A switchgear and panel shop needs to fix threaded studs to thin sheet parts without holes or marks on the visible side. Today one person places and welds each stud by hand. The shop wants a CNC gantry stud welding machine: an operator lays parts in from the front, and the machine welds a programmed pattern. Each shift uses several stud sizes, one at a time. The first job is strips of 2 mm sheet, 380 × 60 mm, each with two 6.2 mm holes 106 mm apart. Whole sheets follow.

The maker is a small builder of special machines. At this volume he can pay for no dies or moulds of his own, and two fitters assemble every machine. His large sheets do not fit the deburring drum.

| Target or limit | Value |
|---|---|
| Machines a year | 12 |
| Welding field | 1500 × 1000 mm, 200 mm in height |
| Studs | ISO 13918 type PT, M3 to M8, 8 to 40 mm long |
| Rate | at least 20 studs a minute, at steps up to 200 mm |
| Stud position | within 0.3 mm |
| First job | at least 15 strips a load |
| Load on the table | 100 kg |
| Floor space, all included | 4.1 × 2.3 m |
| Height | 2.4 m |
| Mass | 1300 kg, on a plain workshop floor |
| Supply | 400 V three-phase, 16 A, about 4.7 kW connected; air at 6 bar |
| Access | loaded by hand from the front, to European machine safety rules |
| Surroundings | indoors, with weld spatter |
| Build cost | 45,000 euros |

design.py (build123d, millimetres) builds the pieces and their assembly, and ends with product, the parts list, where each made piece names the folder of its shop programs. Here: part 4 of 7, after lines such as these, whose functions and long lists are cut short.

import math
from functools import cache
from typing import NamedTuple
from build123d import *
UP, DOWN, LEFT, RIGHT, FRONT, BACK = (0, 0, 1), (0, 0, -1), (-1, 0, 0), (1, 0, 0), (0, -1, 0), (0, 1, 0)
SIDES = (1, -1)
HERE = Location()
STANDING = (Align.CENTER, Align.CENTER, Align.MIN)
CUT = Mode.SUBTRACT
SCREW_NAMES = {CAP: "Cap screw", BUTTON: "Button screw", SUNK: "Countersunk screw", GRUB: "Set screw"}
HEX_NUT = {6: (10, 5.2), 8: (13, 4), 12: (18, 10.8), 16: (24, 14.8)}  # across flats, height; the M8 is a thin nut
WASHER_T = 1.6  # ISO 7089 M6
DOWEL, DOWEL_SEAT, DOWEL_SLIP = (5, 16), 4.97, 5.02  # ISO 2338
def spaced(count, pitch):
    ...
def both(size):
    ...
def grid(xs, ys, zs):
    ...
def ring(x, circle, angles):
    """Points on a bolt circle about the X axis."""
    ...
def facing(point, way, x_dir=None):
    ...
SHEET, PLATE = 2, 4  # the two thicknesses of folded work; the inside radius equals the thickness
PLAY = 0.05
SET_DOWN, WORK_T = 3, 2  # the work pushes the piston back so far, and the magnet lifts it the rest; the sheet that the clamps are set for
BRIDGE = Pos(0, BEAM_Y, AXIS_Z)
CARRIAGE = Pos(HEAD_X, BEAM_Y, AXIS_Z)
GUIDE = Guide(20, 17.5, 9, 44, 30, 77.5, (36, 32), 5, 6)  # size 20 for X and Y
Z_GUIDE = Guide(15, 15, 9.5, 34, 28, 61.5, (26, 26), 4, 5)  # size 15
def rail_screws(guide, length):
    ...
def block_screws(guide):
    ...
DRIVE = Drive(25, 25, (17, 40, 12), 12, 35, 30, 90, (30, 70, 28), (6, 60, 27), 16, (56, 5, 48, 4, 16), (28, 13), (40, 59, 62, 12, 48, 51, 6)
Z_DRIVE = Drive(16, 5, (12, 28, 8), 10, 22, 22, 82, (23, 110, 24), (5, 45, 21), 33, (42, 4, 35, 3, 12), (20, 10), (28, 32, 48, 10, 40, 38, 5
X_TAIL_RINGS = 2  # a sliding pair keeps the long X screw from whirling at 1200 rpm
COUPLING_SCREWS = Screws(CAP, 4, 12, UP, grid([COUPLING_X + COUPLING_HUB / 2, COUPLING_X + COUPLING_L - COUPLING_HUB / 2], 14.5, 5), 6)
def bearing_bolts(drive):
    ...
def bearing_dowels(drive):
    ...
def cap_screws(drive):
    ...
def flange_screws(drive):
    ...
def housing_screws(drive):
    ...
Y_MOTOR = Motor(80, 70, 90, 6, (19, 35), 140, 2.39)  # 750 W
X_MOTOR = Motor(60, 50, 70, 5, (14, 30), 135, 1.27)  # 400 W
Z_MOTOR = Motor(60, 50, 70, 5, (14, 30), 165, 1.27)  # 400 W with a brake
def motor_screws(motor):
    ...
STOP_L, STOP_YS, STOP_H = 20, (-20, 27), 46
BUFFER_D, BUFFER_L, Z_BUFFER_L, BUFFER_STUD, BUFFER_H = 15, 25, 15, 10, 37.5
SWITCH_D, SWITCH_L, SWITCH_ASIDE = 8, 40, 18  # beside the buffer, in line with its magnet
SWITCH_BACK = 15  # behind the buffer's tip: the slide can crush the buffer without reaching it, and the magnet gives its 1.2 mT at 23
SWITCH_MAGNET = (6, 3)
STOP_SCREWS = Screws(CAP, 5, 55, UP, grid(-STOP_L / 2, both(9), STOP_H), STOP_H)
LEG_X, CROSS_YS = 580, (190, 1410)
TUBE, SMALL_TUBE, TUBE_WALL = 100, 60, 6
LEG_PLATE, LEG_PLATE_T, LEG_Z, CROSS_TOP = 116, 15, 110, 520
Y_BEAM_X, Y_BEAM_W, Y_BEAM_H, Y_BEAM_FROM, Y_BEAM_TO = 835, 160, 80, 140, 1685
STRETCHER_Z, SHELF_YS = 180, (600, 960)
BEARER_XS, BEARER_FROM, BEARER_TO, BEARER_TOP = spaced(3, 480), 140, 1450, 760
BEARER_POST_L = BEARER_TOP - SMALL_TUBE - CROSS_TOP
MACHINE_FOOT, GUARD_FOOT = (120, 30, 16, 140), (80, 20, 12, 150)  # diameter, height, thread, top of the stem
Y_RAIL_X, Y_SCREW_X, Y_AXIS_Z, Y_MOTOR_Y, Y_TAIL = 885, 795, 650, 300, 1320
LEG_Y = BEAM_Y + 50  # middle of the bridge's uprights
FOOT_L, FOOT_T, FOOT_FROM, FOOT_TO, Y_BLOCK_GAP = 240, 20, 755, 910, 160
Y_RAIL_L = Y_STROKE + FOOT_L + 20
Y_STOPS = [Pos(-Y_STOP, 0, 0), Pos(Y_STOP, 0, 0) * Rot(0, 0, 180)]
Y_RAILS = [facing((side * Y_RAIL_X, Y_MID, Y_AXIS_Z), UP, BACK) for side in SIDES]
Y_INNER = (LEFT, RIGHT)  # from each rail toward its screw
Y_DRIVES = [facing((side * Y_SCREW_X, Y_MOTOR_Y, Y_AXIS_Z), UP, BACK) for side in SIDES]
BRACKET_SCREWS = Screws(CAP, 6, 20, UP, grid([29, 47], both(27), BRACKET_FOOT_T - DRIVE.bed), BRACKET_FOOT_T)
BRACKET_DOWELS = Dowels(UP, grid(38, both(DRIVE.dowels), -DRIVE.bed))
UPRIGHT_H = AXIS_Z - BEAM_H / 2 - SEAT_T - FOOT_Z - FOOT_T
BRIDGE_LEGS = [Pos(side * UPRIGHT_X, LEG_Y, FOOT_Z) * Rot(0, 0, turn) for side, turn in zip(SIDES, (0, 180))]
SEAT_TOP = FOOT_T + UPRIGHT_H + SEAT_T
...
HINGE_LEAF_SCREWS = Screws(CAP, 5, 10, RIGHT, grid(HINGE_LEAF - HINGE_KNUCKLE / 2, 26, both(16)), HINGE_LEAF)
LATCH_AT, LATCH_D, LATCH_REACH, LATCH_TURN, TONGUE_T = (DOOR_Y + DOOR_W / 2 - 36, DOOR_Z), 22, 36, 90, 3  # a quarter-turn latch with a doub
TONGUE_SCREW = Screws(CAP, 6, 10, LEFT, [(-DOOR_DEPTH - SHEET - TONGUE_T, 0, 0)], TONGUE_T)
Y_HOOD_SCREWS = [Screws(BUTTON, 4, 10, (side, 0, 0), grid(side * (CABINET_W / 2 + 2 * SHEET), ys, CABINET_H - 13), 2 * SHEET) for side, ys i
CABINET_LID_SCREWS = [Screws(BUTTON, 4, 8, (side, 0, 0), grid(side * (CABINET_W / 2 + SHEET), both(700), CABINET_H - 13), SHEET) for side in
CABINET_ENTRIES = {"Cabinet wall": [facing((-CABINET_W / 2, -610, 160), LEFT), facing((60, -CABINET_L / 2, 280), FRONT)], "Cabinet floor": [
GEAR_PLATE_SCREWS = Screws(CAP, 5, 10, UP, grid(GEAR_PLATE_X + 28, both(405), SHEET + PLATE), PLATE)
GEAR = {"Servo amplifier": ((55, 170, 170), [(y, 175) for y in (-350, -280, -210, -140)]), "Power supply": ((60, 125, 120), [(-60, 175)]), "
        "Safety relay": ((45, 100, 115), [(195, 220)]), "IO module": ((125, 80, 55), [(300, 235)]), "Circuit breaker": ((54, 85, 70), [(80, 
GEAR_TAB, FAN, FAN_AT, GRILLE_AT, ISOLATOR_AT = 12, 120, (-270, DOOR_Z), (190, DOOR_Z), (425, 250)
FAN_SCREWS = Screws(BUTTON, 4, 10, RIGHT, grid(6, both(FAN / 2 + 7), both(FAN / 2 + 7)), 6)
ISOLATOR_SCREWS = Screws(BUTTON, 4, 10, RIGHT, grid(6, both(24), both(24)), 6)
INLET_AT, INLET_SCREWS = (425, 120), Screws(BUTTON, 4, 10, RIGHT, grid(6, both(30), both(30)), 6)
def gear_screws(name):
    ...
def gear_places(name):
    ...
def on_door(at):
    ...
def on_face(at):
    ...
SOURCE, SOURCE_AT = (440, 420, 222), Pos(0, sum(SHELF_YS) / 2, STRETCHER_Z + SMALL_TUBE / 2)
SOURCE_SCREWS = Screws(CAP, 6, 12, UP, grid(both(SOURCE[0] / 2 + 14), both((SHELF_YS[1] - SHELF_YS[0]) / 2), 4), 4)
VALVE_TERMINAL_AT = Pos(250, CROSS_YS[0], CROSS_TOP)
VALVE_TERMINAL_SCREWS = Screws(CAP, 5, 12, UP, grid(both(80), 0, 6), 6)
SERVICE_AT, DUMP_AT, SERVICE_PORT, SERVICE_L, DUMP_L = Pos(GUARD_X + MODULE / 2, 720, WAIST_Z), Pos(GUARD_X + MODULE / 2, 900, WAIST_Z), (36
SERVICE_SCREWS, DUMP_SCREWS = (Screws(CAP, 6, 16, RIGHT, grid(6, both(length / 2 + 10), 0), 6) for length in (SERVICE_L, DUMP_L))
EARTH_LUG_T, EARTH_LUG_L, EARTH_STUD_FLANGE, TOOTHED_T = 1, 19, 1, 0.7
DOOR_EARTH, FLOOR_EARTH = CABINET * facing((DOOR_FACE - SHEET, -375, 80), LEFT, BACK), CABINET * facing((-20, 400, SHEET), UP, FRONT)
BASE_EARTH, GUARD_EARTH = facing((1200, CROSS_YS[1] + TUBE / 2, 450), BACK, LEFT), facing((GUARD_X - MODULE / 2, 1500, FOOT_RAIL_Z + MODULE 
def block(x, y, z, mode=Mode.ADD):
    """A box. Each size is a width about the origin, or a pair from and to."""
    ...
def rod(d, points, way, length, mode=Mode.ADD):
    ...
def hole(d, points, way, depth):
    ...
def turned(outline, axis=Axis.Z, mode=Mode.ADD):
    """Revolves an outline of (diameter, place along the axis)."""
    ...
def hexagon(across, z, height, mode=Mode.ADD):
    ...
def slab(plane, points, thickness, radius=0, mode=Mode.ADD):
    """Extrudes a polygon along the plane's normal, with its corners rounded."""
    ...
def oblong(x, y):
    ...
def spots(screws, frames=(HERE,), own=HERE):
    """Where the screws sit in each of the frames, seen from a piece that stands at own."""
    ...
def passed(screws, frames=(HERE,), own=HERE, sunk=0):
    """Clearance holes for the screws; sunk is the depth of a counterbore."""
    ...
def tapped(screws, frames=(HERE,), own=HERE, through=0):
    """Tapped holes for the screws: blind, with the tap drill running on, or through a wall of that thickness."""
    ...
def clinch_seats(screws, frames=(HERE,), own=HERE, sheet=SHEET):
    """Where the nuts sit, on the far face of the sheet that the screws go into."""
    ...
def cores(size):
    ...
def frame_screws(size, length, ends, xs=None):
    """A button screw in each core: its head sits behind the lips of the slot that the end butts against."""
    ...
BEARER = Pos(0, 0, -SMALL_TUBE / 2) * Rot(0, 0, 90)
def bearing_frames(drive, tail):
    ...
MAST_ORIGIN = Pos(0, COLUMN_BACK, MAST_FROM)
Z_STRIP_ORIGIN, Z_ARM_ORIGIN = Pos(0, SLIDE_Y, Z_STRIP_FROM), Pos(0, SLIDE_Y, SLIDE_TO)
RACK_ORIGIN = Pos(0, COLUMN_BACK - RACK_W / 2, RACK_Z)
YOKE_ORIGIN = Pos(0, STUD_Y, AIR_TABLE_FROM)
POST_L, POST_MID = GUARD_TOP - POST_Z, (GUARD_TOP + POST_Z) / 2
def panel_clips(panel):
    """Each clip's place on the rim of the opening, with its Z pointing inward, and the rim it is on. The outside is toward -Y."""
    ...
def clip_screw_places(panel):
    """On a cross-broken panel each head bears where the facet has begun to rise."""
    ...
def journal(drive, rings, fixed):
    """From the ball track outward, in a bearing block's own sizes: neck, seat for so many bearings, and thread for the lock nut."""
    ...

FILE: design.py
@cache
def make_toggle_spindle():
    with BuildPart() as spindle:
        turned([(0, WORK_T), (9, WORK_T), (9, WORK_T + 3), (4, WORK_T + 5), (4, TOGGLE_TOP), (0, TOGGLE_TOP)])
        hexagon(7, TOGGLE_BOSS[1], 3)  # lock nut
    return spindle.part


@cache
def make_earth_clamp():
    (length, width, height), (x, _, z) = EARTH_CLAMP, JAW_PIVOT
    with BuildPart() as clamp:
        slab(Plane.XY, oblong(length, width), height, 4)
        chamfer(clamp.faces().sort_by(Axis.Z)[-1].edges(), 3)
        rod(11, [(-length / 2, 0, 22)], LEFT, 16)
        passed(EARTH_CLAMP_SCREWS, sunk=height)
        block((x - JAW_PIN - 0.5, length / 2), JAW_W + 2 * PLAY, (z - JAW_PIN - 1, height), CUT)
        rod(JAW_PIN, [(x, -JAW_W, z)], BACK, 2 * JAW_W)
    return clamp.part


@cache
def make_earth_jaw():
    (x, _, z), (heel, toe), work = JAW_PIVOT, JAW_FOOT, FIXTURE_T + WORK_T
    with BuildPart() as jaw:
        slab(Plane.XZ.offset(-JAW_W / 2), [(x, z - JAW_PIN), (toe, z - JAW_PIN), (toe - 2, z), (2 * x, z + JAW_PIN), (x, z + JAW_PIN)], JAW_W)
        rod(2 * JAW_PIN, [(x, -JAW_W / 2, z)], BACK, JAW_W)
        block((heel, toe), 20, (work, z - JAW_PIN))
        hole(JAW_PIN + PLAY, [(x, -JAW_W / 2, z)], BACK, JAW_W)
    return jaw.part


@cache
def make_slim_clamp():
    (xs, width, height), (x, _, z), (barrel, length) = SLIM_CLAMP, SLIM_PIVOT, SLIM_BARREL
    with BuildPart() as clamp:
        rod(barrel, [(xs[0], 0, barrel / 2 + 1)], LEFT, length)
        fillet(clamp.faces().sort_by(Axis.X)[0].edges(), 3)
        rod(10, [SLIM_PORT], DOWN, SLIM_PORT[2] - barrel / 2)
        slab(Plane.XY, oblong(xs, width), height, 3)
        slab(Plane.XZ.offset(-SLIM_JAW_W), [(x - 6, height), (xs[1], height), (xs[1], z + 2), (x + 2, z + 5), (x - 3, z + 5)], 2 * SLIM_JAW_W)
        block((x - 6, xs[1]), SLIM_JAW_W + 2 * PLAY, (height, 2 * z), CUT)
        rod(SLIM_PIN, [(x, -SLIM_JAW_W - 1, z)], BACK, 2 * SLIM_JAW_W + 2)
        passed(SLIM_CLAMP_SCREWS, sunk=height)
    return clamp.part


@cache
def make_slim_jaw():
    (x, _, z), (heel, toe), work = SLIM_PIVOT, JAW_FOOT, FIXTURE_T + WORK_T
    with BuildPart() as jaw:
        slab(Plane.XZ.offset(-SLIM_JAW_W / 2), [(x, z - SLIM_PIN), (heel - 2, z - 2), (heel, work), (toe, work), (toe - 2, z + 1), (x + 20, z + SLIM_PIN), (x, z + SLIM_PIN)], SLIM_JAW_W)
        rod(2 * SLIM_PIN, [(x, -SLIM_JAW_W / 2, z)], BACK, SLIM_JAW_W)
        hole(SLIM_PIN + PLAY, [(x, -SLIM_JAW_W / 2, z)], BACK, SLIM_JAW_W)
    return jaw.part


@cache
def make_rear_air_port():
    """From the rear face of the bar, forward along -Z."""
    front = -REAR_BAR[1] - REAR_PORT_OUT
    with BuildPart() as port:
        turned([(0, front), (8, front), (8, -REAR_BAR[1] - 2), (AIR_PORT_THREAD, -REAR_BAR[1] - 2), (AIR_PORT_THREAD, 0), (11, 0), (11, REAR_PORT_OUT), (0, REAR_PORT_OUT)])
        hexagon(14, 0, 5)
        hole(4.2, [(0, 0, front)], UP, REAR_PORT_OUT - front)
    return port.part


@cache
def make_air_port():
    thick = EARTH_BAR[2]
    with BuildPart() as port:
        turned([(8, 0), (AIR_PORT_THREAD, 0), (AIR_PORT_THREAD, thick), (13, thick), (13, thick + AIR_PORT_H - 8), (11, thick + AIR_PORT_H), (8, thick + AIR_PORT_H)])
        hexagon(14, thick, 6)
        hole(8, [(0, 0, 0)], UP, thick + AIR_PORT_H)
    return port.part


@cache
def make_air_stem():
    with BuildPart() as stem:
        rod(8, [(0, 0, 8)], DOWN, ELBOW_DROP - 8)
        hole(6, [(0, 0, 8)], DOWN, ELBOW_DROP - 8)
    return stem.part


def air_fitting(bore_depth):
    rod(14, [(0, 0, 24 - ELBOW_DROP)], DOWN, 24)
    rod(15, [(-9, 0, -ELBOW_DROP)], RIGHT, 24)
    hole(8, [(0, 0, 24 - ELBOW_DROP)], DOWN, 8)
    hole(6, [(0, 0, 24 - ELBOW_DROP)], DOWN, 24)
    hole(8.2, [(15, 0, -ELBOW_DROP)], LEFT, bore_depth)


@cache
def make_air_elbow():
    with BuildPart() as elbow:
        air_fitting(24)
    return elbow.part


@cache
def make_end_elbow():
    with BuildPart() as elbow:
        air_fitting(20)
    return elbow.part


# ================================================================ Bought parts of the guard
def pad_section(grow):
    out = PAD_THICK + grow
    with BuildSketch(Plane.YZ) as section:
        Polygon((0, 0), (PAD_BACK, 0), (PAD_BACK, out), (-out, out), (-out, -PAD_DROP), (0, -PAD_DROP), align=None)
        fillet(section.vertices().sort_by_distance((-out, out))[0], out - 2)
    return section.sketch


@cache
def make_edge_pad(length):
    with BuildPart() as pad:
        extrude(pad_section(0), length)
    return pad.part


@cache
def make_tape_band():
    with BuildPart() as tape:
        extrude(pad_section(TAPE_T), TAPE_W / 2, both=True)
        extrude(pad_section(0), TAPE_W / 2, both=True, mode=CUT)
    return tape.part


@cache
def make_light_curtain():
    own = Pos(CURTAIN[0] / 2, POST_COVER_Y + SHEET, CURTAIN_FROM)
    with BuildPart() as curtain:
        slab(Plane.XY, oblong(CURTAIN[0], (0, CURTAIN[1])), CURTAIN_TO - CURTAIN_FROM, 4)
        tapped(CURTAIN_SCREWS[0], own=own, through=10)
    return curtain.part


def sounder_shell(top, height):
    depth, width, _ = SOUNDER
    slab(Plane.XY.offset(top), oblong((-depth, 0), width), -height, 8)


@cache
def make_sounder():
    with BuildPart() as box:
        sounder_shell(-SOUNDER_DROP, SOUNDER_SEAM)
        fillet(box.faces().sort_by(Axis.Z)[-1].edges(), 2)
        slab(Plane.YZ, oblong(SOUNDER[1] - 16, (-SOUNDER_DROP - 10, 12)), -SOUNDER_TAB, 4)
        passed(SOUNDER_SCREWS)
    return box.part


@cache
def make_sounder_front():
    depth, _, height = SOUNDER
    top = -SOUNDER_DROP - SOUNDER_SEAM
    with BuildPart() as front:
        sounder_shell(top, height - SOUNDER_SEAM)
        chamfer(front.faces().sort_by(Axis.Z)[-1].edges(), 1)
        fillet(front.faces().sort_by(Axis.Z)[0].edges(), 6)
        for z in spaced(4, 6):
            block((-depth, 2 - depth), 36, (top - 18 + z - 1, top - 18 + z + 1), CUT)  # sound slots
    return front.part


# ================================================================ Bought parts of the console
def key_field(x, z, columns, rows, pitch):
    return [(x + dx, z + dz) for dx in spaced(columns, pitch) for dz in spaced(rows, pitch)]


CNC_KEYS = (14, key_field(135, 62, 9, 4, 19) + key_field(70, -42, 3, 5, 19) + key_field(185, -42, 4, 5, 19) + key_field(-112, -90, 10, 1, 22) + key_field(12, 10, 1, 8, 20))
KEYPAD_KEYS = (19, key_field(-38, 5, 7, 5, 25))


def key_grid(keys, mode):
    size, places = keys
    with Locations(*[(x, -BEZEL + 1, z) for x, z in places]):
        Box(size, 5, size, mode=mode)


def key_mat(keys, mode=Mode.ADD):
    xs, zs = zip(*keys[1])
    block((min(xs) - keys[0] / 2, max(xs) + keys[0] / 2), (3 - BEZEL, 4 - BEZEL), (min(zs) - keys[0] / 2, max(zs) + keys[0] / 2), mode)
    key_grid(keys, mode)


def operator_panel(panel, keys):
    width, height, depth = panel
    slab(Plane.XZ, oblong(width, height), BEZEL, 4)
    block(width - 2 * BEZEL_LAP - 4, (0, depth), height - 2 * BEZEL_LAP - 4)
    key_mat(keys, CUT)
    passed(bezel_screws(panel))


def cnc_screen(mode, room=0):
    with Locations((CNC_SCREEN_AT[0], 0, CNC_SCREEN_AT[1])):
        block(CNC_SCREEN[0] + room, (-BEZEL, 2 - BEZEL), CNC_SCREEN[1] + room, mode)


@cache
def make_cnc_panel():
    with BuildPart() as panel:
        operator_panel(CNC, CNC_KEYS)
        cnc_screen(CUT, 3)
    return panel.part


@cache
def make_cnc_screen():
    with BuildPart() as screen:
        cnc_screen(Mode.ADD)
    return screen.part


@cache
def make_machine_panel():
    with BuildPart() as panel:
        operator_panel(KEYPAD, KEYPAD_KEYS)
        rod(34, grid(105, -BEZEL, both(38)), FRONT, 16)  # override knobs
    return panel.part


@cache
def make_keys(field):
    with BuildPart() as keys:
        key_mat({"CNC": CNC_KEYS, "machine": KEYPAD_KEYS}[field])
    return keys.part


@cache
def make_monitor():
    with BuildPart() as monitor:
        block(SCREEN[0] + 40, (SHEET, 34), (SCREEN_Z - SCREEN[1] / 2 - 20, SCREEN_Z + SCREEN[1] / 2 + 20))
        tapped(MONITOR_SCREWS, through=8)
    return monitor.part


@cache
def make_monitor_glass():
    with BuildPart() as glass:
        slab(Plane.XZ.offset(-SHEET), [(x, z + SCREEN_Z) for x, z in oblong(SCREEN[0] - 2, SCREEN[1] - 2)], SHEET - 0.5, 2)
    return glass.part


@cache
def make_button(kind):
    """The operator of a 22 mm control; its Z points at the user."""
    with BuildPart() as button:
        turned([(0, -20), (BUTTON_THREAD, -20), (BUTTON_THREAD, 0), (29, 0), (29, 8), (24, 10), (0, 10)])
        if kind == "Selector switch":
            block(7, 26, (10, 24))
        elif kind == "Stop button":
            turned([(0, 10), (22, 10), (22, 22), (40, 24), (40, 34), (30, 40), (0, 41)])
        elif kind == "Start button":
            slab(Plane.XY, oblong(29, 54), 12, 12)
        else:
            rod(21, [(0, 0, 10)], UP, 3)
    return button.part


@cache
def make_contact_block():
    with BuildPart() as contacts:
        block(30, 36, (-46, -SHEET))
        hole(BUTTON_THREAD, [(0, 0, -SHEET)], DOWN, 21)
    return contacts.part


@cache
def make_stop_collar():
    with BuildPart() as collar:
        slab(Plane.XY, oblong(44, (15, 46)), 1, 3)
    return collar.part


@cache
def make_keyboard():
    width, depth, height = KEYBOARD
    with BuildPart() as keyboard:
        slab(Plane.XY, oblong(width, depth), height, 6)
        with Locations(*grid(spaced(19, 21), spaced(5, 23), height)):
            Box(17, 18, 5, align=STANDING)
    return keyboard.part

@cache
def make_feeder():
    width, depth, height = FEEDER
    with BuildPart() as feeder:
        slab(Plane.XY, oblong(width, depth), 8, 8)
        block(width - 10, (-200, 200), (8, 150))
        turned([(0, 150), (230, 150), (290, height), (282, height), (224, 160), (0, 175)])  # the bowl
        block((FEEDER_OUTLET[0] - 30, FEEDER_OUTLET[0] + 30), (FEEDER_OUTLET[1] - 25, FEEDER_OUTLET[1] + 25), (150, FEEDER_OUTLET[2]))  # the separator
        rod(16, FEEDER_PARK, DOWN, 40)  # blind sockets for the hoses that are not in use
        passed(FEEDER_SCREWS)
    return feeder.part


# ================================================================ Weld source, air supply and switchgear
@cache
def make_weld_source():
    width, depth, height = SOURCE
    with BuildPart() as source:
        block(width + 50, depth, (0, SOURCE_SCREWS.grip))
        slab(Plane.XZ.offset(-depth / 2), oblong(width, (0, height)), depth, 3)
        rod(28, grid([-150, -90, -30], -depth / 2, 60), FRONT, 20)  # sockets for the weld cables
        block((20, 180), (-depth / 2, 2 - depth / 2), (110, 200), CUT)  # display
        passed(SOURCE_SCREWS)
    return source.part


@cache
def make_valve_terminal():
    with BuildPart() as terminal:
        block(176, 70, (0, VALVE_TERMINAL_SCREWS.grip))
        for x in spaced(6, 22):
            block((x - 10, x + 10), 70, (0, 60))
        passed(VALVE_TERMINAL_SCREWS)
    return terminal.part


def wall_unit(length, screws):
    """The back plate of an air unit, and the body between its two ports."""
    x, z = SERVICE_PORT
    block((0, screws.grip), length + 40, MODULE)
    block((0, screws.grip), length, (0, z + 25))
    block((0, x + 25), length, (z - 25, z + 25))
    passed(screws)


@cache
def make_air_service_unit():
    x, z = SERVICE_PORT
    with BuildPart() as service:
        wall_unit(SERVICE_L, SERVICE_SCREWS)
        rod(44, grid(x, both(33), z), UP, 65)  # knobs of shut-off and regulator
        rod(44, [(x, 33, z)], DOWN, 130)  # filter bowl
        rod(GAUGE_D, [(x, 33, z)], RIGHT, 40)
    return service.part


@cache
def make_dump_valve():
    x, z = SERVICE_PORT
    with BuildPart() as valve:
        wall_unit(DUMP_L, DUMP_SCREWS)
        for y in both(17):
            block((x - 15, x + 15), (y - 15, y + 15), (z, z + 70))  # two solenoids
        rod(30, [(x, 0, z)], DOWN, 90)  # silencer
    return valve.part


@cache
def make_switchgear(name):
    width, height, depth = GEAR[name][0]
    with BuildPart() as gear:
        block((0, 3), min(width, 40), height + 2 * GEAR_TAB)
        block((0, depth - 12), width, height)
        block((0, depth), width - 4, height / 2)
        passed(gear_screws(name))
    return gear.part


@cache
def make_door_vent(depth):
    with BuildPart() as vent:
        slab(Plane.YZ, oblong(FAN + 28, FAN + 28), FAN_SCREWS.grip, 4)
        block((-depth, 0), FAN, FAN)
        for z in spaced(7, 15):
            block((-depth, FAN_SCREWS.grip), FAN - 14, (z - 4, z + 4), CUT)
        passed(FAN_SCREWS)
    return vent.part


@cache
def make_door_hinge():
    """The half on the cabinet, with both ears and the pin; the leaf's heel lands on it when the door stands open."""
    r, ear = HINGE_KNUCKLE / 2, HINGE_H / 4
    with BuildPart() as hinge:
        block((-r - DOOR_DEPTH, -r), (-27, r - 2), HINGE_H)
        for side in SIDES:
            block((-r, 0), (-r, r - 2), (side * ear, side * HINGE_H / 2))
            rod(HINGE_KNUCKLE, [(0, 0, side * ear)], (0, 0, side), ear)
        rod(HINGE_PIN, [(0, 0, -ear)], UP, 2 * ear)
        passed(HINGE_SCREWS)
    return hinge.part


@cache
def make_hinge_leaf():
    r, height = HINGE_KNUCKLE / 2, HINGE_H / 2 - 2 * PLAY
    with BuildPart() as leaf:
        rod(HINGE_KNUCKLE - 0.4, [(0, 0, -height / 2)], UP, height)
        block((-r, HINGE_LEAF - r), (r + 2, 36), HINGE_H)
        block((1 - r, HINGE_LEAF - r), (0, r + 2), height)
        block((0, 14), (-r, 4 - r), height)
        hole(HINGE_PIN + PLAY, [(0, 0, -height / 2)], UP, height)
        passed(HINGE_LEAF_SCREWS)
    return leaf.part


LATCH_L = DOOR_DEPTH + SHEET


@cache
def make_door_latch():
    with BuildPart() as latch:
        turned([(14, 5), (26, 5), (28, 3), (28, 0), (LATCH_D, 0), (LATCH_D, 1 - LATCH_L), (12 + PLAY, 1 - LATCH_L), (12 + PLAY, -4), (14, -4)], Axis.X)
    return latch.part


@cache
def make_latch_spindle():
    with BuildPart() as spindle:
        turned([(0, 4), (5, 4), (5, -1), (13.9, -1), (13.9, -4), (12, -4), (12, -LATCH_L), (0, -LATCH_L)], Axis.X)
        block((-1, 4), 11, 2)  # the two bits
        block((-LATCH_L - TONGUE_T + 0.5, -LATCH_L), 8, 8)
        tapped(TONGUE_SCREW._replace(grip=0.5), through=11)
    return spindle.part


@cache
def make_latch_nut():
    with BuildPart() as nut:
        with BuildSketch(Plane.YZ.offset(-SHEET)) as flats:
            RegularPolygon(27 / 2, 6, major_radius=False)
            Circle(LATCH_D / 2, mode=CUT)
        extrude(flats.sketch, -5)
    return nut.part


@cache
def make_latch_tongue():
    with BuildPart() as tongue:
        slab(Plane.YZ.offset(-LATCH_L), oblong((-10, LATCH_REACH), 19), -TONGUE_T, 6)
        block((-LATCH_L - TONGUE_T, -LATCH_L), 8 + PLAY, 8 + PLAY, CUT)
    return tongue.part


@cache
def make_isolator():
    with BuildPart() as isolator:
        slab(Plane.YZ, oblong(64, 64), ISOLATOR_SCREWS.grip, 5)
        rod(44, [(-55, 0, 0)], RIGHT, 67)
        block((12, 34), 12, 44)
        passed(ISOLATOR_SCREWS)
    return isolator.part


@cache
def make_mains_inlet():
    """IEC 60309 inlet, 16 A, three phases, neutral and earth."""
    with BuildPart() as inlet:
        slab(Plane.YZ, oblong(75, 75), INLET_SCREWS.grip, 5)
        turned([(0, -30), (44, -30), (44, 0), (62, 0), (62, 46), (56, 46), (56, 9), (0, 9)], Axis.X)
        rod(5, ring(9, 26.5, range(-18, 270, 72)), RIGHT, 36)
        rod(7, ring(9, 26.5, [270]), RIGHT, 36)
        passed(INLET_SCREWS)
    return inlet.part


# ================================================================ The machine, in the order in which it is put together
PLACES, BODIES, JOINS, SCREW_KINDS = {}, {"frame": []}, [], {}


def numbers(vector):
    return [round(v, 4) + 0.0 for v in vector]


def toward(frame, way):
    return numbers((frame * Pos(*way)).position - frame.position)


def put(name, places, body="frame", way=UP, travel=60, join=None, to=(), **how):
    """Adds copies of a piece to a body and gives their step. to: for each copy, the copy or copies that it is joined to."""
    placed = PLACES.setdefault(name, [])
    copies = [f"{name}-{len(placed) + k + 1}" for k in range(len(places))]
    placed.extend(places)
    BODIES.setdefault(body, []).extend(copies)
    for copy, others in zip(copies, to):
        JOINS.extend([copy, other, join] for other in ([others] if isinstance(others, str) else others))
    return [{"put": copies, **(how if "in_place" in how else {"from": numbers(way), "travel": travel, **how})}]


def every(name):
    return [f"{name}-{k + 1}" for k in range(len(PLACES[name]))]


def last(name, count=1):
    return every(name)[-count:]


def unit(*parts):
    """The parts of one bought unit go in together."""
    return [{**parts[0][0], "put": [copy for part in parts for copy in part[0]["put"]]}]


def group(steps, way, travel):
    first = steps[0].get("group") or steps[0]["put"][0]
    name = f"{first} set"
    return [{"group": name, "steps": steps}, {"put": [f"@{name}"], "from": numbers(way), "travel": travel}]


def fasten(screws, frames=(HERE,), body="frame"):
    name = f"{SCREW_NAMES[screws.kind]} M{screws.size}x{screws.length}"
    SCREW_KINDS[name] = screws[:3]
    by_way = {}
    for frame in frames:
        by_way.setdefault(tuple(toward(frame, screws.way)), []).extend(spots(screws, [frame]))
    return [step for way, places in by_way.items() for step in put(name, places, body, way, screws.length + 2)]


def quarter_turn(name, place, **how):
    way = toward(place, UP)
    return put(name, [place], "frame", way, 12, turn={"at": numbers(place.position), "axis": way, "angle": 90}, **how)


def slot_nuts(screws, frames, along):
    seats = [spot * Pos(0, 0, -screws.grip - LIP) for spot in spots(screws, frames)]
    return [step for seat in seats for step in quarter_turn("Slot nut", facing(seat.position, toward(seat, UP), along))]


def with_nuts(name, place, screw_sets, body="frame", sheet=SHEET):
    """A sheet, and the clinch nuts that are pressed into it for each set of screws and its frames."""
    steps = put(name, [place], body)
    for screws, frames in screw_sets:
        for seat in clinch_seats(screws, frames, sheet=sheet):
            steps += put(f"Clinch nut M{screws.size}", [seat], body, toward(seat, UP), 5, "press", last(name))
    return steps


def with_magnets(name, place, seats, body):
    steps = put(name, [place], body)
    for seat in seats:
        steps += put("Switch magnet", [place * seat * Pos(0, 0, -SWITCH_MAGNET[1])], body, toward(place * seat, UP), 6, "glue", last(name))
    return steps


def limit_switch(face, thick, out, body):
    """Screwed into the face of a block until it stands so far out, and locked by a nut behind it."""
    return put("Limit switch", [face * Pos(out, 0, 0)], body, toward(face, RIGHT), SWITCH_L) + put("Nut M8", [face * Pos(-thick, 0, 0) * Rot(0, -90, 0)], body, toward(face, LEFT), 20)


def dowel(dowels, frame, body, into, name="Dowel", length=DOWEL[1]):
    """Pressed into one copy, with their middles on the seats."""
    places = [spot * Pos(0, 0, -length / 2) for spot in spots(dowels, [frame])]
    return put(name, places, body, toward(frame, dowels.way), length, "press", [into] * len(places))


def earth_lug(place, body="frame"):
    way = toward(place, UP)
    return put("Earth lug", [place], body, way, 12) + put("Toothed washer", [place * Pos(0, 0, EARTH_LUG_T)], body, way, 12)


def earth_stud(place, on, body="frame"):
    way = toward(place, UP)
    return (put("Earth stud", [place], body, way, 10, "weld", [on]) + earth_lug(place * Pos(0, 0, EARTH_STUD_FLANGE), body)
            + put("Nut M6", [place * Pos(0, 0, EARTH_STUD_FLANGE + EARTH_LUG_T + TOOTHED_T)], body, way, 12))


def fasten_on_washers(screws, frames, body="frame", washer="Washer"):
    return put(washer, [spot * Pos(0, 0, -WASHER_T) for spot in spots(screws, frames)], body, toward(frames[0], screws.way), 15) + fasten(screws, frames, body)


def hose_guide(place, body):
    return put("Hose guide", [place], body, FRONT, 40) + fasten_on_washers(HOSE_GUIDE_SCREWS, [place], body)


def grommets(places, frame, sheet, name="Grommet"):
    return [step for place in places for step in put(name, [frame * place], way=toward(frame * place, UP), travel=8, join="snap", to=[sheet])]


def feet(name, size, points, seat):
    places = [Pos(x, y, 0) for x, y in points]
    return [step for place in places for step in group(unit(put(f"{name} stem", [place]), put(name, [place])) + put(f"Nut M{size}", [place * Pos(0, 0, seat - HEX_NUT[size][1])]), DOWN, 50)]


def base():
    legs = [(x, y) for y in CROSS_YS for x in both(LEG_X)]
    posts = [(x, y) for x in BEARER_XS for y in CROSS_YS]
    cross = ["Cross beam-1", "Cross beam-2"]
    y_beams = ["Y beam-1", "Y beam-2"]
    # MAG fillet welds. The whole base is stress relieved, and its seats, shoulders and pads are milled and drilled in one set-up on a portal mill; here each has a program of its own
    return (put("Cross beam", [Pos(0, CROSS_YS[0], CROSS_TOP - TUBE / 2)])
            + put("Y beam", [facing((x, Y_BEAM_FROM, CROSS_TOP + Y_BEAM_H / 2), UP, BACK) for x in both(Y_BEAM_X)], join="weld", to=[cross, cross])
            + put("Cross beam", [Pos(0, CROSS_YS[1], CROSS_TOP - TUBE / 2)], way=DOWN)
            + put("Leg", [Pos(x, y, LEG_Z) for x, y in legs], way=DOWN, join="weld", to=[cross[0]] * 2 + [cross[1]] * 2)
            + put("Leg plate", [Pos(x, y, LEG_Z - LEG_PLATE_T) for x, y in legs], way=DOWN, join="weld", to=every("Leg"))
            + put("Stretcher", [facing((x, sum(CROSS_YS) / 2, STRETCHER_Z), UP, BACK) for x in both(LEG_X)], way=RIGHT, travel=100, join="weld", to=[every("Leg")[::2], every("Leg")[1::2]])
            + put("Shelf bearer", [Pos(0, y, STRETCHER_Z) for y in SHELF_YS], travel=80, join="weld", to=[every("Stretcher")] * 2)
            + put("Bearer post", [Pos(x, y, CROSS_TOP + BEARER_POST_L / 2) * Rot(0, 90, 0) for x, y in posts], join="weld", to=cross * 3)
            + put("Table bearer", [strip * BEARER for strip in STRIPS], join="weld", to=[every("Bearer post")[k:k + 2] for k in (0, 2, 4)])
            + put("Drive pad", Y_DRIVES, join="weld", to=y_beams)
            + put("Tail pad", [frame * bearing_frames(DRIVE, Y_TAIL)[1] for frame in Y_DRIVES], join="weld", to=y_beams)
            + put("Rail seat", Y_RAILS, join="weld", to=y_beams)
            + earth_stud(BASE_EARTH, cross[1]) + feet("Machine foot", MACHINE_FOOT[2], legs, LEG_Z - LEG_PLATE_T)
            + put("Weld source", [SOURCE_AT], way=LEFT, travel=1000) + fasten(SOURCE_SCREWS, [SOURCE_AT])
            + put("Valve terminal", [VALVE_TERMINAL_AT]) + fasten(VALVE_TERMINAL_SCREWS, [VALVE_TERMINAL_AT]))


def guides(name, guide, length, rails, runners, bed, slide):
    steps = put(f"{name} rail", rails, bed, toward(rails[0], UP), 30) + fasten(rail_screws(guide, length), rails, bed)
    for runner in runners:
        steps += put("Z guide block" if guide is Z_GUIDE else "Guide block", [runner], slide, toward(runner, RIGHT), length)
    return steps


def switch_face(stop, inner):
    """Where the switch leaves a stop block, on the side that lies toward inner."""
    return stop * Pos(0, math.copysign(SWITCH_ASIDE, Vector(toward(stop, BACK)).dot(Vector(inner))), BUFFER_H)


def stops(places, inner, body):
    steps = []
    for place in places:
        turned_round = Vector(toward(place, BACK)).dot(Vector(inner)) < 0
        steps += group(put("Stop block", [place * Pos(-STOP_L, 0, 0) * Rot(0, 0, 180) if turned_round else place], body) + put("Buffer", [place * Pos(0, 0, BUFFER_H)], body, toward(place, RIGHT), 15)
                       + limit_switch(switch_face(place, inner), STOP_L, BUFFER_L - SWITCH_BACK, body), toward(place, UP), 60)
    return steps + fasten(STOP_SCREWS, places, body)


def bearing_end(drive, place, rings, fixed, bed, spindle):
    """A block with its bearings, slid on to the journal and locked there. Without a cap, the outer rings slide in it."""
    z, out, wide = "Z " if drive is Z_DRIVE else "", toward(place, LEFT), drive.bearing[2]
    kind, seat = f"{z}{'thrust' if rings == 2 else 'tail'} bearing", journal(drive, rings, fixed)[1]
    steps = put(f"{z}bearing block".capitalize(), [place], bed)
    for k in reversed(range(rings)):
        at = [place * Pos(seat + k * wide, 0, 0) * Rot(0, 90, 0)]
        steps += unit(put(f"{kind} outer".capitalize(), at, bed, out, 30), put(f"{kind} inner".capitalize(), at, spindle))
    if fixed:
        steps += put(f"{z}bearing cap".capitalize(), [place], bed, out, 20) + fasten(cap_screws(drive), [place], bed)
    if z:
        steps += (put("Z buffer", [place * Pos(drive.block[0], Z_STOP_ACROSS, Z_STOP_H)], bed, toward(place, RIGHT), 15)
                  + limit_switch(place * Pos(drive.block[0], -Z_STOP_ACROSS, Z_STOP_H), drive.block[0], Z_BUFFER_L - SWITCH_BACK, bed))
    return group(steps, out, 110) + put(f"{z}lock nut".capitalize(), [place * Pos(seat, 0, 0)], spindle, out, 60)


def screw_drive(name, drive, frame, tail, nut, tail_rings, seats, bed, slide, spindle):
    """seats: the two copies that its bearing blocks are dowelled to."""
    z, ends = "Z " if drive is Z_DRIVE else "", [frame * end for end in bearing_frames(drive, tail)]
    dowels = [step for end, seat in zip(ends, seats) for step in dowel(bearing_dowels(drive), end, bed, seat)]
    steps = (unit(put(f"{name} ball screw", [frame], spindle), put(f"{z}ball nut".capitalize(), [nut], slide))
             + put(f"{z}nut housing".capitalize(), [nut], slide, toward(frame, RIGHT), tail) + fasten(flange_screws(drive), [nut], slide)
             + bearing_end(drive, ends[0], 2, True, bed, spindle) + bearing_end(drive, ends[1], tail_rings, False, bed, spindle))
    return dowels + group(steps, toward(frame, UP), 80) + fasten(bearing_bolts(drive), ends, bed)


def servo(name, motor, frame, bed, spindle, turn=HERE):
    clamps = [COUPLING_SCREWS._replace(seats=[seat]) for seat in COUPLING_SCREWS.seats]
    steps = unit(put(f"{name} motor", [frame * turn], bed), put(f"{name} rotor", [frame], spindle))
    steps += put(f"{name} coupling", [frame], spindle, toward(frame, RIGHT), 40, "clamp", [last(f"{name} rotor") + last(f"{name} ball screw")]) + fasten(clamps[0], [frame], spindle)
    return group(steps, toward(frame, LEFT), 80) + fasten(motor_screws(motor), [frame], bed) + fasten(clamps[1], [frame], spindle)


def y_axis():
    steps = []
    for k, (side, inner, rail, frame, leg) in enumerate(zip(("right", "left"), Y_INNER, Y_RAILS, Y_DRIVES, BRIDGE_LEGS), 1):
        runners = sorted((facing((rail.position.X, LEG_Y + y, Y_AXIS_Z), UP, BACK) for y in both(Y_BLOCK_GAP / 2)), key=lambda place: place.position.Y)
        nut, pads = facing((frame.position.X, LEG_Y, Y_AXIS_Z), UP, BACK), [f"Drive pad-{k}", f"Tail pad-{k}"]
        steps += (guides("Y", GUIDE, Y_RAIL_L, [rail], runners, "frame", "bridge") + stops([rail * stop for stop in Y_STOPS], inner, "frame")
                  + dowel(BRACKET_DOWELS, frame, "frame", pads[0]) + put("Motor bracket", [frame]) + fasten(BRACKET_SCREWS, [frame])
                  + screw_drive("Y", DRIVE, frame, Y_TAIL, nut, 1, pads, "frame", "bridge", f"{side} y screw") + servo("Y", Y_MOTOR, frame, "frame", f"{side} y screw")
                  + group(with_magnets("Bridge foot", leg, FOOT_MAGNETS, "bridge") + dowel(FOOT_DOWELS, leg, "bridge", f"Bridge foot-{k}") + put("Upright", [leg], "bridge") + fasten(FOOT_SCREWS, [leg], "bridge")
                          + dowel(SEAT_DOWELS, leg, "bridge", f"Upright-{k}"), UP, 80)
                  + fasten(block_screws(GUIDE), runners, "bridge") + fasten(housing_screws(DRIVE), [nut], "bridge") + leg_cover(leg))
    return steps


def leg_cover(leg):
    """TIG welded along its corners, and ground flush."""
    sides = [leg, leg * Rot(0, 0, 180)]
    steps = put("Leg cheek", sides[:1], "bridge")
    cheeks = [*last("Leg cheek"), f"Leg cheek-{len(PLACES['Leg cheek']) + 1}"]
    steps += put("Leg band", sides, "bridge", toward(leg, LEFT), join="weld", to=[cheeks, cheeks]) + put("Leg cheek", sides[1:], "bridge", toward(leg, LEFT))
    return group(steps, UP, UPRIGHT_H) + [step for screws in LEG_COVER_SCREWS for step in fasten(screws, [leg], "bridge")]


def x_axis():
    ends, runners, nut = [BRIDGE * end for end in BEAM_ENDS], [CARRIAGE * runner for runner in X_BLOCKS], CARRIAGE * X_NUT
    beam = put("Beam", [BRIDGE], "bridge")
    # The rail seats are milled after the bars are screwed to the tube; here each has a program of its own
    for name, screws in zip(("Upper rail bar", "Lower rail bar"), RAIL_BAR_SCREWS):
        beam += put(name, [BRIDGE], "bridge", FRONT) + fasten(screws, [BRIDGE], "bridge")
    steps = (put("Beam seat", [leg * Pos(0, 0, SEAT_TOP) for leg in BRIDGE_LEGS], "bridge") + fasten(SEAT_SCREWS, BRIDGE_LEGS, "bridge")
             + [step for leg, seat in zip(BRIDGE_LEGS, every("Beam seat")) for step in dowel(BEAM_DOWELS, leg, "bridge", seat)] + group(beam, UP, 60) + fasten(BEAM_SCREWS, BRIDGE_LEGS, "bridge")
             + guides("X", GUIDE, X_RAIL_L, [BRIDGE * rail for rail in X_RAILS], sorted(runners, key=lambda place: place.position.X), "bridge", "carriage")
             + stops([BRIDGE * stop for stop in X_STOPS], DOWN, "bridge")
             + screw_drive("X", DRIVE, BRIDGE * X_DRIVE, X_TAIL, nut, X_TAIL_RINGS, ["Beam-1"] * 2, "bridge", "carriage", "x screw") + dowel(END_DOWELS, ends[0], "bridge", "Beam-1"))
    for name, end, screws in zip(("Motor end plate", "End plate"), ends, END_SCREWS):
        steps += put(name, [end], "bridge", screws.way) + fasten(screws, [end], "bridge")
    steps += (servo("X", X_MOTOR, BRIDGE * X_DRIVE, "bridge", "x screw")
              + group(with_magnets("Saddle", CARRIAGE, SADDLE_MAGNETS, "carriage"), FRONT, 60) + fasten(block_screws(GUIDE), runners, "carriage") + fasten(housing_screws(DRIVE), [nut], "carriage")
              + group(with_nuts("Beam cover", BRIDGE * Pos(0, COVER_Y, 0), [(screws, [end]) for end, screws in zip(ends, COVER_SCREWS)], "bridge"), FRONT, 60))
    for end, screws in zip(ends, COVER_SCREWS):
        steps += fasten(screws, [end], "bridge")
    return (steps + put("Beam hood", [BRIDGE], "bridge") + put("Chain trough", [BRIDGE], "bridge") + fasten(HOOD_SCREWS, [BRIDGE], "bridge")
            + group(with_nuts("Y chain arm", ends[0], [(Y_CHAIN_MOVING, Y_LOOPS)], "bridge", PLATE), RIGHT, 60) + fasten(Y_ARM_SCREWS, ends[:1], "bridge"))


def on_carriage(name, place=HERE, way=FRONT, screws=None, frame=HERE, body="carriage"):
    """Puts one piece on the Z unit, and then the screws that hold it."""
    return put(name, [CARRIAGE * place], body, way, 40) + (fasten(screws, [CARRIAGE * frame], body) if screws else [])


def z_axis():
    runners, nut, frame, box = [CARRIAGE * runner for runner in Z_BLOCKS], CARRIAGE * Z_NUT, CARRIAGE * Z_SCREW, CARRIAGE * BOX_AT
    regulator, valves = [CARRIAGE * REGULATOR_AT], CARRIAGE * VALVES_AT
    bars = []
    for z in BAR_ZS:
        dowels = BAR_DOWELS._replace(seats=[seat for seat in BAR_DOWELS.seats if seat[2] == z])
        bars += group(on_carriage("Carriage bar", Pos(0, SADDLE_Y, z)) + dowel(dowels, CARRIAGE, "carriage", *last("Carriage bar"), "Bar dowel", BAR_DOWEL_L), FRONT, 60)
    return (bars + fasten(BAR_SCREWS, [CARRIAGE], "carriage") + on_carriage("Column", screws=COLUMN_SCREWS)
            + guides("Z", Z_GUIDE, Z_RAIL_L, [CARRIAGE * rail for rail in Z_RAILS], runners, "carriage", "z slide")
            + screw_drive("Z", Z_DRIVE, frame, Z_TAIL, nut, 1, ["Column-1"] * 2, "carriage", "z slide", "z screw") + dowel(Z_TOP_DOWELS, CARRIAGE, "carriage", "Column-1")
            + on_carriage("Z motor plate", Pos(0, Z_AXIS_Y, Z_MOTOR_Z), UP, Z_TOP_SCREWS) + servo("Z", Z_MOTOR, frame, "carriage", "z screw", Z_PLUG)
            + group(with_magnets("Z slide", CARRIAGE, SLIDE_MAGNETS, "z slide"), FRONT, 40) + fasten(block_screws(Z_GUIDE), runners, "z slide") + fasten(housing_screws(Z_DRIVE), [nut], "z slide")
            + on_carriage("Z chain arm", Z_ARM_ORIGIN, UP, Z_ARM_SCREWS, body="z slide") + on_carriage("Z chain strip", Z_STRIP_ORIGIN, FRONT, Z_STRIP_SCREWS)
            + unit(put("Air slide body", [CARRIAGE], "z slide", FRONT, 40), put("Air slide table", [CARRIAGE], "head")) + fasten(AIR_SCREWS, [CARRIAGE], "z slide")
            + group(with_nuts("Chain mast", CARRIAGE * MAST_ORIGIN, [(X_CHAIN_MOVING, [BRIDGE * X_LOOP]), (HOSE_GUIDE_SCREWS, [CARRIAGE * HOSE_GUIDE_AT])], "carriage", PLATE), BACK, 40)
            + fasten(MAST_SCREWS, [CARRIAGE], "carriage") + hose_guide(CARRIAGE * HOSE_GUIDE_AT, "carriage")
            + group(on_carriage("Hose rack", RACK_ORIGIN) + put("Hose coupling", [CARRIAGE * RACK_ORIGIN * Pos(x, 0, RACK_T / 2) for x in RACK_XS], "carriage", UP, 70), FRONT, 40) + fasten(RACK_SCREWS, [CARRIAGE], "carriage")
            + group(on_carriage("Junction box", BOX_AT) + [step for at, way in ((BOX_TOP_HOLE, UP), *[(at, DOWN) for at in BOX_HOLES]) for step in put("Snap bush", [box * facing(at, way)], "carriage", way, 8, "snap", ["Junction box-1"])], FRONT, 40)
            + fasten(BOX_SCREWS, [box], "carriage")
            + put("Head board", [box * Pos(0, BOARD_Y, 0) * Rot(90, 0, 0)], "carriage", FRONT) + fasten(BOARD_SCREWS, [box], "carriage")
            + on_carriage("Junction lid", BOX_AT, FRONT, BOX_LID_SCREWS, BOX_AT)
            + unit(put("Regulator", regulator, "carriage", LEFT), put("Gauge", regulator, "carriage"), put("Gauge dial", regulator, "carriage", join="glue", to=["Gauge-1"]),
                   put("Gauge needle", regulator, "carriage", join="press", to=["Gauge dial-1"]), put("Regulator knob", regulator, "carriage")) + fasten(REGULATOR_SCREWS, regulator, "carriage")
            + on_carriage("Valve plate", screws=VALVE_PLATE_SCREWS) + unit(on_carriage("Valve block", VALVES_AT), put("Valve coil", [valves * Pos(x, 0, VALVES[2] / 2) for x in VALVE_XS], "carriage")) + fasten(VALVES_SCREWS, [valves], "carriage")
            + put("Air distributor", [CARRIAGE * DISTRIBUTOR_AT], "carriage", UP, 12, "press", ["Valve block-1"])  # the collet of a push-in joint
            + put("Throttle", [CARRIAGE * place for place in THROTTLES], "head", in_place="threaded"))  # they hang in the pins' hoses, and ride with them


HEAD_LUG = facing((CLAMP_XS[0], *LUG_SCREW.seats[0][1:]), LEFT, FRONT)
BRAID_LUG, SUPPLY_LUG = (TERMINAL_AT * Pos(0, 0, TERMINAL[1] + k * LUG_T) * Rot(0, 0, 180 * k) for k in (0, 1))
FEELERS = [CARRIAGE * YOKE_ORIGIN * Pos(x, 0, 0) for x in both(FEELER_X)]
FEELER_NAMES = ("right earthing", "left earthing")

def head():
    def at(z):
        return [HEAD * Pos(0, 0, z)]

    up_the_tube = toward(FEED, UP)
    steps = (put("Head body", at(0), "head") + put("Ball bush", at(BUSH[2]), "head", DOWN, 80) + put("Ball bush", at(0), "head", DOWN, 45)
             + group(put("Nose plate", at(0), "head") + put("Guide pin", [HEAD * Pos(*GUIDE_PIN_AT, GUIDE_PIN_Z)], "head", DOWN, 15, "press", ["Nose plate-1"]), DOWN, 30) + fasten(NOSE_SCREWS, [HEAD], "head")
             + put("Piston", at(0), "piston", DOWN, 150) + put("Armature", at(ARMATURE_Z), "piston", UP, 60) + put("Magnet sleeve", at(0), "head", UP, 60)
             + group(unit(put("Push cylinder", at(0), "piston"), put("Push rod", at(0), "push rod")) + put("Pin holder", at(0), "push rod", DOWN, 12) + put("Push pin", at(0), "push rod", DOWN, 12), UP, 190)
             + group(put("Lift magnet", at(0), "head") + put("Lift coil", at(0), "head", DOWN, 30, "glue", ["Lift magnet-1"]) + put("Head lid", at(HEAD_H), "head", UP, 20) + fasten(MAGNET_SCREWS, [HEAD], "head"), UP, 130) + fasten(LID_SCREWS, [HEAD], "head")
             + put("Lead sleeve", [HEAD * Pos(*MAGNET_LEAD, HEAD_H + LID_T)], "head", UP, 40, "glue", ["Head lid-1"])
             + put("Weld spring", at(PISTON_TO), "head", UP, 130) + put("Spring knob", at(KNOB_FROM), "head", UP, 90) + fasten(KNOB_LOCK, [HEAD], "head")
             + put("Current clamp", at(0), "piston", DOWN, 90, "clamp", ["Piston-1"]) + fasten(CLAMP_SCREW, [HEAD], "piston")
             + unit(put("Lock cylinder", [HEAD * LOCK], "piston", BACK, 25), put("Lock bolt", [HEAD * LOCK], "lock"))
             + put("Cable lug", [HEAD * HEAD_LUG], "piston", LEFT, 20) + fasten(LUG_SCREW, [HEAD], "piston")
             + put("Cable post", [HEAD * TERMINAL_AT], "head", LEFT, 12) + put("Cable lug", [HEAD * BRAID_LUG], "head", LEFT, 12) + put("Cable lug", [HEAD * SUPPLY_LUG], "head", LEFT, 12) + fasten_on_washers(TERMINAL_SCREW, [HEAD * TERMINAL_AT], "head")
             + put("Chuck", at(PISTON_FROM), "piston", DOWN, 20) + put("Chuck nut", at(PISTON_FROM - CHUCK_COLLAR_T), "piston", DOWN, 60)
             + put("Feed tube", [HEAD * FEED], "head", up_the_tube, 80) + fasten(FEED_SCREW, [HEAD], "head")
             + put("Stud sensor", [HEAD * FEED * Pos(0, 0, FEED_L)], "head", up_the_tube, 20, "press", ["Feed tube-1"])  # the collet of a push-in joint
             + put("Insulator", at(0), "head", BACK, 20) + fasten(HEAD_SCREWS, [HEAD], "head"))
    return (on_carriage("Yoke", YOKE_ORIGIN, DOWN, YOKE_SCREWS, body="head") + group(steps, FRONT, 120) + fasten(INSULATOR_SCREWS, [CARRIAGE], "head")
            + [step for place, pin, turn in zip(FEELERS, FEELER_NAMES, (0, 180)) for step in unit(put("Earthing cylinder", [place], "head", UP, 70), put("Earthing pin", [place], pin))
               + put("Pin clamp", [place * Rot(0, 0, turn)], pin, DOWN, 50, "clamp", last("Earthing pin"))])


def toggle_clamp(place, name):
    return unit(put("Toggle clamp", [place], travel=50), put("Toggle cylinder", [place]), put("Toggle cap", [place]), put("Toggle rod", [place], name), put("Toggle link", [place], f"{name} link"),
                put("Toggle arm", [place], f"{name} arm"), put("Toggle spindle", [place * Pos(TOGGLE_REACH, 0, 0)], f"{name} arm"))


def table():
    steps = (put("Table insulator", STRIPS, travel=30) + fasten_on_washers(STRIP_SCREWS, STRIPS)
             + group([step for place in PLANKS_AT for step in put("Table plank", [place], travel=30)] + put("Table edge", EDGES, travel=30) + fasten(EDGE_SCREWS, EDGES), UP, 260) + fasten(PLANK_SCREWS, PLANKS_AT)
             + put("Rear edge", [REAR_EDGE]) + put("Rear earth bar", [REAR_BAR_AT]) + fasten(REAR_BAR_SCREWS, [REAR_BAR_AT]) + earth_lugs(REAR_EARTH_SCREWS, REAR_BAR_AT, REAR_LUG_TURN)
             + put("Rear air port", REAR_PORTS, way=BACK, travel=40)
             + slot_nuts(ROW_SCREWS, ROWS, RIGHT) + slot_nuts(FIXTURE_SCREWS, FIXTURES, RIGHT) + slot_nuts(EARTH_CLAMP_SCREWS, BLOCK_CLAMPS, RIGHT) + slot_nuts(SLIM_CLAMP_SCREWS, SLIM_CLAMPS, RIGHT))
    for board in FIXTURES:
        steps += group(put("Fixture board", [board]) + put("Fixture pin", [board * Pos(*pin) for pin in PINS], travel=15, join="press", to=last("Fixture board") * len(PINS)), UP, 30)
    steps += fasten(FIXTURE_SCREWS, FIXTURES) + put("Clamp bar", ROWS, travel=20) + fasten(ROW_SCREWS, ROWS)
    steps += [step for place, name in zip(TOGGLES, TOGGLE_NAMES) for step in toggle_clamp(place, name)] + fasten(TOGGLE_SCREWS, TOGGLES)
    for clamp, name in zip(BLOCK_CLAMPS, JAW_NAMES):
        steps += unit(put("Earth clamp", [clamp]), put("Earth jaw", [clamp], name))
    for clamp, name in zip(SLIM_CLAMPS, JAW_NAMES[2:]):
        steps += unit(put("Slim earth clamp", [clamp]), put("Slim earth jaw", [clamp], name))
    return steps + fasten(EARTH_CLAMP_SCREWS, BLOCK_CLAMPS) + fasten(SLIM_CLAMP_SCREWS, SLIM_CLAMPS)


TOGGLES = [row * place for row, count in zip(ROWS, (1, 2, 2, 1)) for place in ROW_PLACES[:count * WORK_STRIPS]]
TOGGLE_NAMES, JAW_NAMES = ([f"{name} {k + 1}" for k in range(len(places))] for name, places in (("toggle", TOGGLES), ("earth jaw", EARTH_CLAMPS)))
REAR_PORTS = [REAR_BAR_AT * facing((x, REAR_BAR[1] / 2, REAR_PORT_Z), BACK) for x in REAR_PORT_XS]
FRONT_LUG_TURN, REAR_LUG_TURN = -35, 30


def lug_places(screws, frame, turn=FRONT_LUG_TURN):
    """The lugs point outward, and away from the table."""
    return [frame * Pos(x, y, z - LUG_T) * Rot(0, 0, turn if x > 0 else 180 - turn) for x, y, z in screws.seats]


def earth_lugs(screws, frame, turn=FRONT_LUG_TURN):
    return put("Cable lug", lug_places(screws, frame, turn), travel=20) + fasten(screws, [frame])


AIR_PORTS = [APRON * EARTH_BAR_AT * Pos(x, 0, 0) for x in AIR_PORT_XS]


def apron():
    holders, bar = [APRON * holder for holder in HOLDERS], APRON * EARTH_BAR_AT
    steps = (put("Apron", [APRON]) + grommets(APRON_GROMMETS, APRON, "Apron-1") + put("Bar holder", holders, way=FRONT) + fasten(HOLDER_SCREW, holders)
             + put("Earth bar", [bar]) + fasten(BAR_SCREW, holders) + earth_lugs(EARTH_SCREWS, bar) + put("Air port", AIR_PORTS, travel=20)
             + put("Air stem", AIR_PORTS, way=DOWN, travel=12, join="press", to=every("Air port")))  # the collets of push-in joints
    for x, port, stem in zip(AIR_PORT_XS, AIR_PORTS, every("Air stem")):
        steps += put("End elbow" if x in AIR_LINE_ENDS else "Air elbow", [port], way=DOWN, travel=12, join="press", to=[stem])
    return (put("Apron spacer", [APRON * Pos(x, y, -PLANK_T) for x, y, _ in APRON_SCREWS.seats]) + slot_nuts(LEDGE_SCREWS, [APRON], RIGHT)
            + group(steps, UP, 300) + fasten(APRON_SCREWS, [APRON]) + fasten(LEDGE_SCREWS, [APRON]))


def cabinet_door():
    hinges, latch = [CABINET * hinge for hinge in HINGES], [CABINET * on_door(LATCH_AT)]
    fan, grille = ([CABINET * on_door(at)] for at in (FAN_AT, GRILLE_AT))
    leaf = (with_nuts("Cabinet door", CABINET * DOOR_ORIGIN, [(FAN_SCREWS, fan + grille), (HINGE_LEAF_SCREWS, hinges)], "door") + earth_stud(DOOR_EARTH, "Cabinet door-1", "door")
            + put("Filter fan", fan, "door", RIGHT) + put("Outlet filter", grille, "door", RIGHT) + fasten(FAN_SCREWS, fan + grille, "door")
            + unit(put("Door latch", latch, "door", RIGHT, 30), put("Latch spindle", latch, "door latch")) + put("Latch nut", latch, "door", LEFT, 25))
    for hinge in hinges:
        leaf += unit(put("Door hinge", [hinge], way=RIGHT), put("Hinge leaf", [hinge], "door"))
    return (group(leaf + fasten(HINGE_LEAF_SCREWS, hinges, "door"), RIGHT, 80) + fasten(HINGE_SCREWS, hinges)
            + put("Latch tongue", latch, "door latch", LEFT, 10) + fasten(TONGUE_SCREW, latch, "door latch"))


ISOLATOR, INLET = ([CABINET * on_face(at)] for at in (ISOLATOR_AT, INLET_AT))


def cabinet():
    gear = put("Gear plate", [CABINET])
    for name in GEAR:
        places = [CABINET * place for place in gear_places(name)]
        gear += put(name, places, way=RIGHT) + fasten(gear_screws(name), places)
    # Stitch welded from inside
    JOINS.extend([f"Cabinet {a}-1", f"Cabinet {b}-1", "weld"] for a, b in (("wall", "floor"), ("face", "floor"), ("face", "wall")))
    face_nuts = [(CABINET_LID_SCREWS[0], [CABINET]), (Y_HOOD_SCREWS[0], [CABINET]), (HINGE_SCREWS, [CABINET * hinge for hinge in HINGES]), (ISOLATOR_SCREWS, ISOLATOR), (INLET_SCREWS, INLET)]
    box = (with_nuts("Cabinet floor", CABINET, [(GEAR_PLATE_SCREWS, [CABINET])]) + earth_stud(FLOOR_EARTH, "Cabinet floor-1")
           + group(with_nuts("Cabinet wall", CABINET, [(CABINET_LID_SCREWS[1], [CABINET]), (Y_HOOD_SCREWS[1], [CABINET])]), UP, 60) + group(with_nuts("Cabinet face", CABINET, face_nuts), RIGHT, 60))
    return group(box, UP, 60) + fasten(CABINET_BOLTS, [CABINET]) + group(gear, UP, 400) + fasten(GEAR_PLATE_SCREWS, [CABINET])


def shut_cabinet():
    """The door is hung once the guard stands; the latch's tongue goes on from inside, before the lid."""
    steps = (put("Main isolator", ISOLATOR, way=RIGHT, travel=80) + fasten(ISOLATOR_SCREWS, ISOLATOR) + put("Mains inlet", INLET, way=RIGHT) + fasten(INLET_SCREWS, INLET)
             + cabinet_door() + group(with_nuts("Cabinet lid", CABINET, [(Y_CHAIN_FIXED, Y_LOOPS)]), UP, 40))
    for screws in CABINET_LID_SCREWS:
        steps += fasten(screws, [CABINET])
    for sheet, places in CABINET_ENTRIES.items():
        steps += grommets(places, CABINET, f"{sheet}-1", "Cable entry")
    return steps


def energy_chain(axis, loops, fixed, moving, fixed_screws, moving_screws):
    return (unit(put(f"{axis} chain run", loops, fixed, in_place="threaded"), put(f"{axis} chain loop", loops, moving))
            + fasten(fixed_screws, loops, fixed) + fasten(moving_screws, loops, moving))


def chains():
    return (energy_chain("Y", Y_LOOPS, "frame", "bridge", Y_CHAIN_FIXED, Y_CHAIN_MOVING) + energy_chain("X", [BRIDGE * X_LOOP], "bridge", "carriage", X_CHAIN_FIXED, X_CHAIN_MOVING)
            + energy_chain("Z", [CARRIAGE * Z_LOOP], "carriage", "z slide", Z_CHAIN_FIXED, Z_CHAIN_MOVING)
            + put("Y chain hood", [CABINET], travel=50) + [step for screws in Y_HOOD_SCREWS for step in fasten(screws, [CABINET])])


def rail(name, size, length, centre, along, wide=UP, ends=SIDES, xs=None):
    """A profile with the screws in its ends, ready to slide into the slots of its neighbours."""
    place = facing(centre, along, wide)
    return put(name, [place]) + [step for screws in frame_screws(size, length, ends, xs) for step in fasten(screws, [place])]


def side_wall(side):
    x = side * GUARD_X
    foot = rail("Side foot rail", OBLONG, SIDE, (x, SIDE_Y, FOOT_RAIL_Z), BACK)
    waist, top = (rail("Side rail", SQUARE, SIDE, (x, SIDE_Y, z), BACK) for z in (WAIST_Z, HEAD_RAIL_Z))
    if side < 0:
        return group(foot, UP, POST_L) + group(waist, UP, POST_L) + group(top, UP, 60)
    for root, name, length, way in zip(ARM_ROOTS, ("Shelf arm", "Feeder arm"), (ARM_L, FEEDER_ARM_L), (FRONT, BACK)):
        post_with_arm = rail("Side post", SQUARE, SIDE_POST_L, (x, root[1], PANEL_FROM + SIDE_POST_L / 2), UP, RIGHT) + arm(name, length, root, 120)
        foot += group(post_with_arm, way, 400)
    top += group(rail("Hose mast", SQUARE, HOSE_MAST_L, (x, HOSE_MAST_Y, GUARD_TOP + HOSE_MAST_L / 2), UP, RIGHT, [-1]), BACK, SIDE / 2)
    return group(foot + group(waist, BACK, SIDE), UP, POST_L) + group(top, UP, 60)


def strut_stone(screws, root, way, travel):
    seat = spots(screws, [root])[0] * Pos(0, 0, -STRUT_GRIP - LIP)
    return put("Slot stone", [facing(seat.position, screws.way, BACK)], way=way, travel=travel)


def arm(name, length, root, travel):
    """Before it go the nuts for its strut: one down the post's slot, one along its own."""
    foot, top = strut_screws(STRUT_RUN)
    return (strut_stone(foot, Pos(*root), UP, travel + STRUT_RUN + MODULE)
            + group(rail(name, SQUARE, length, (root[0] + length / 2, *root[1:]), RIGHT, ends=[-1]) + strut_stone(top, Pos(*root), RIGHT, length), UP, travel))


def guard_frame():
    def stand(name, x, y):
        return put(name, [Pos(x, y, POST_MID)], travel=POST_L + 20)

    steps = (stand("Door post", DOOR_X, GUARD_FRONT) + group(rail("Front rail", OBLONG, OPENING, (0, GUARD_FRONT, FOOT_RAIL_Z), RIGHT), UP, POST_L)
             + group(rail("Front rail", OBLONG, OPENING, (0, GUARD_FRONT + MODULE / 2, SILL_Z), RIGHT, BACK, xs=cores(OBLONG)[:1]), UP, POST_L)
             + group(rail("Front head rail", SQUARE, OPENING, (0, GUARD_FRONT, HEAD_RAIL_Z), RIGHT), UP, 60) + stand("Door post", -DOOR_X, GUARD_FRONT))
    for side in SIDES:
        for z in (FOOT_RAIL_Z, WING_RAIL_Z):
            steps += group(rail("Wing rail", OBLONG, WING, (side * WING_X, GUARD_FRONT, z), RIGHT), UP, POST_L)
        steps += group(rail("Wing head rail", SQUARE, WING, (side * WING_X, GUARD_FRONT, HEAD_RAIL_Z), RIGHT), UP, 60) + stand("Front post", side * GUARD_X, GUARD_FRONT) + side_wall(side)
    rear = rail("Rear foot rail", OBLONG, REAR, (0, GUARD_REAR, FOOT_RAIL_Z), RIGHT)
    for side in SIDES:
        rear += group(rail("Mullion", OBLONG, PANEL_TO - PANEL_FROM, (side * REAR_POST_X, GUARD_REAR, (PANEL_FROM + PANEL_TO) / 2), UP, RIGHT), (side, 0, 0), REAR / 2)
    rear += group(rail("Rear head rail", SQUARE, REAR, (0, GUARD_REAR, HEAD_RAIL_Z), RIGHT), RIGHT, REAR)
    steps += strut_stone(strut_screws(SHELF_STRUT_RUN)[0], SHELF_STRUT_ROOT, UP, POST_L) + stand("Rear post", GUARD_X, GUARD_REAR) + arm("Feeder arm", FEEDER_ARM_L, ARM_ROOTS[2], POST_L) + group(rear, UP, POST_L) + stand("Rear post", -GUARD_X, GUARD_REAR)
    posts = [(place.position.X, place.position.Y) for name in ("Door post", "Front post", "Rear post") for place in PLACES[name]]
    return group(steps + feet("Guard foot", GUARD_FOOT[2], posts, POST_Z), UP, 2100)


def panel(name, sizes, x, y, turn, rims):
    """rims: the profiles below, above, and at the panel's own -X and +X."""
    frame = Pos(x, y, (sizes.bottom + sizes.top) / 2) * Rot(0, 0, turn)
    clips = [(frame * place, rims[rim]) for place, rim in panel_clips(sizes)]
    steps = [step for place, holder in clips for step in quarter_turn("Panel clip", place * Pos(0, 0, -LIP), join="clamp", to=[holder])]
    return steps + put(name, [frame], way=toward(frame, FRONT), travel=25) + fasten(CLIP_SCREWS, [frame * place for place in clip_screw_places(sizes)])
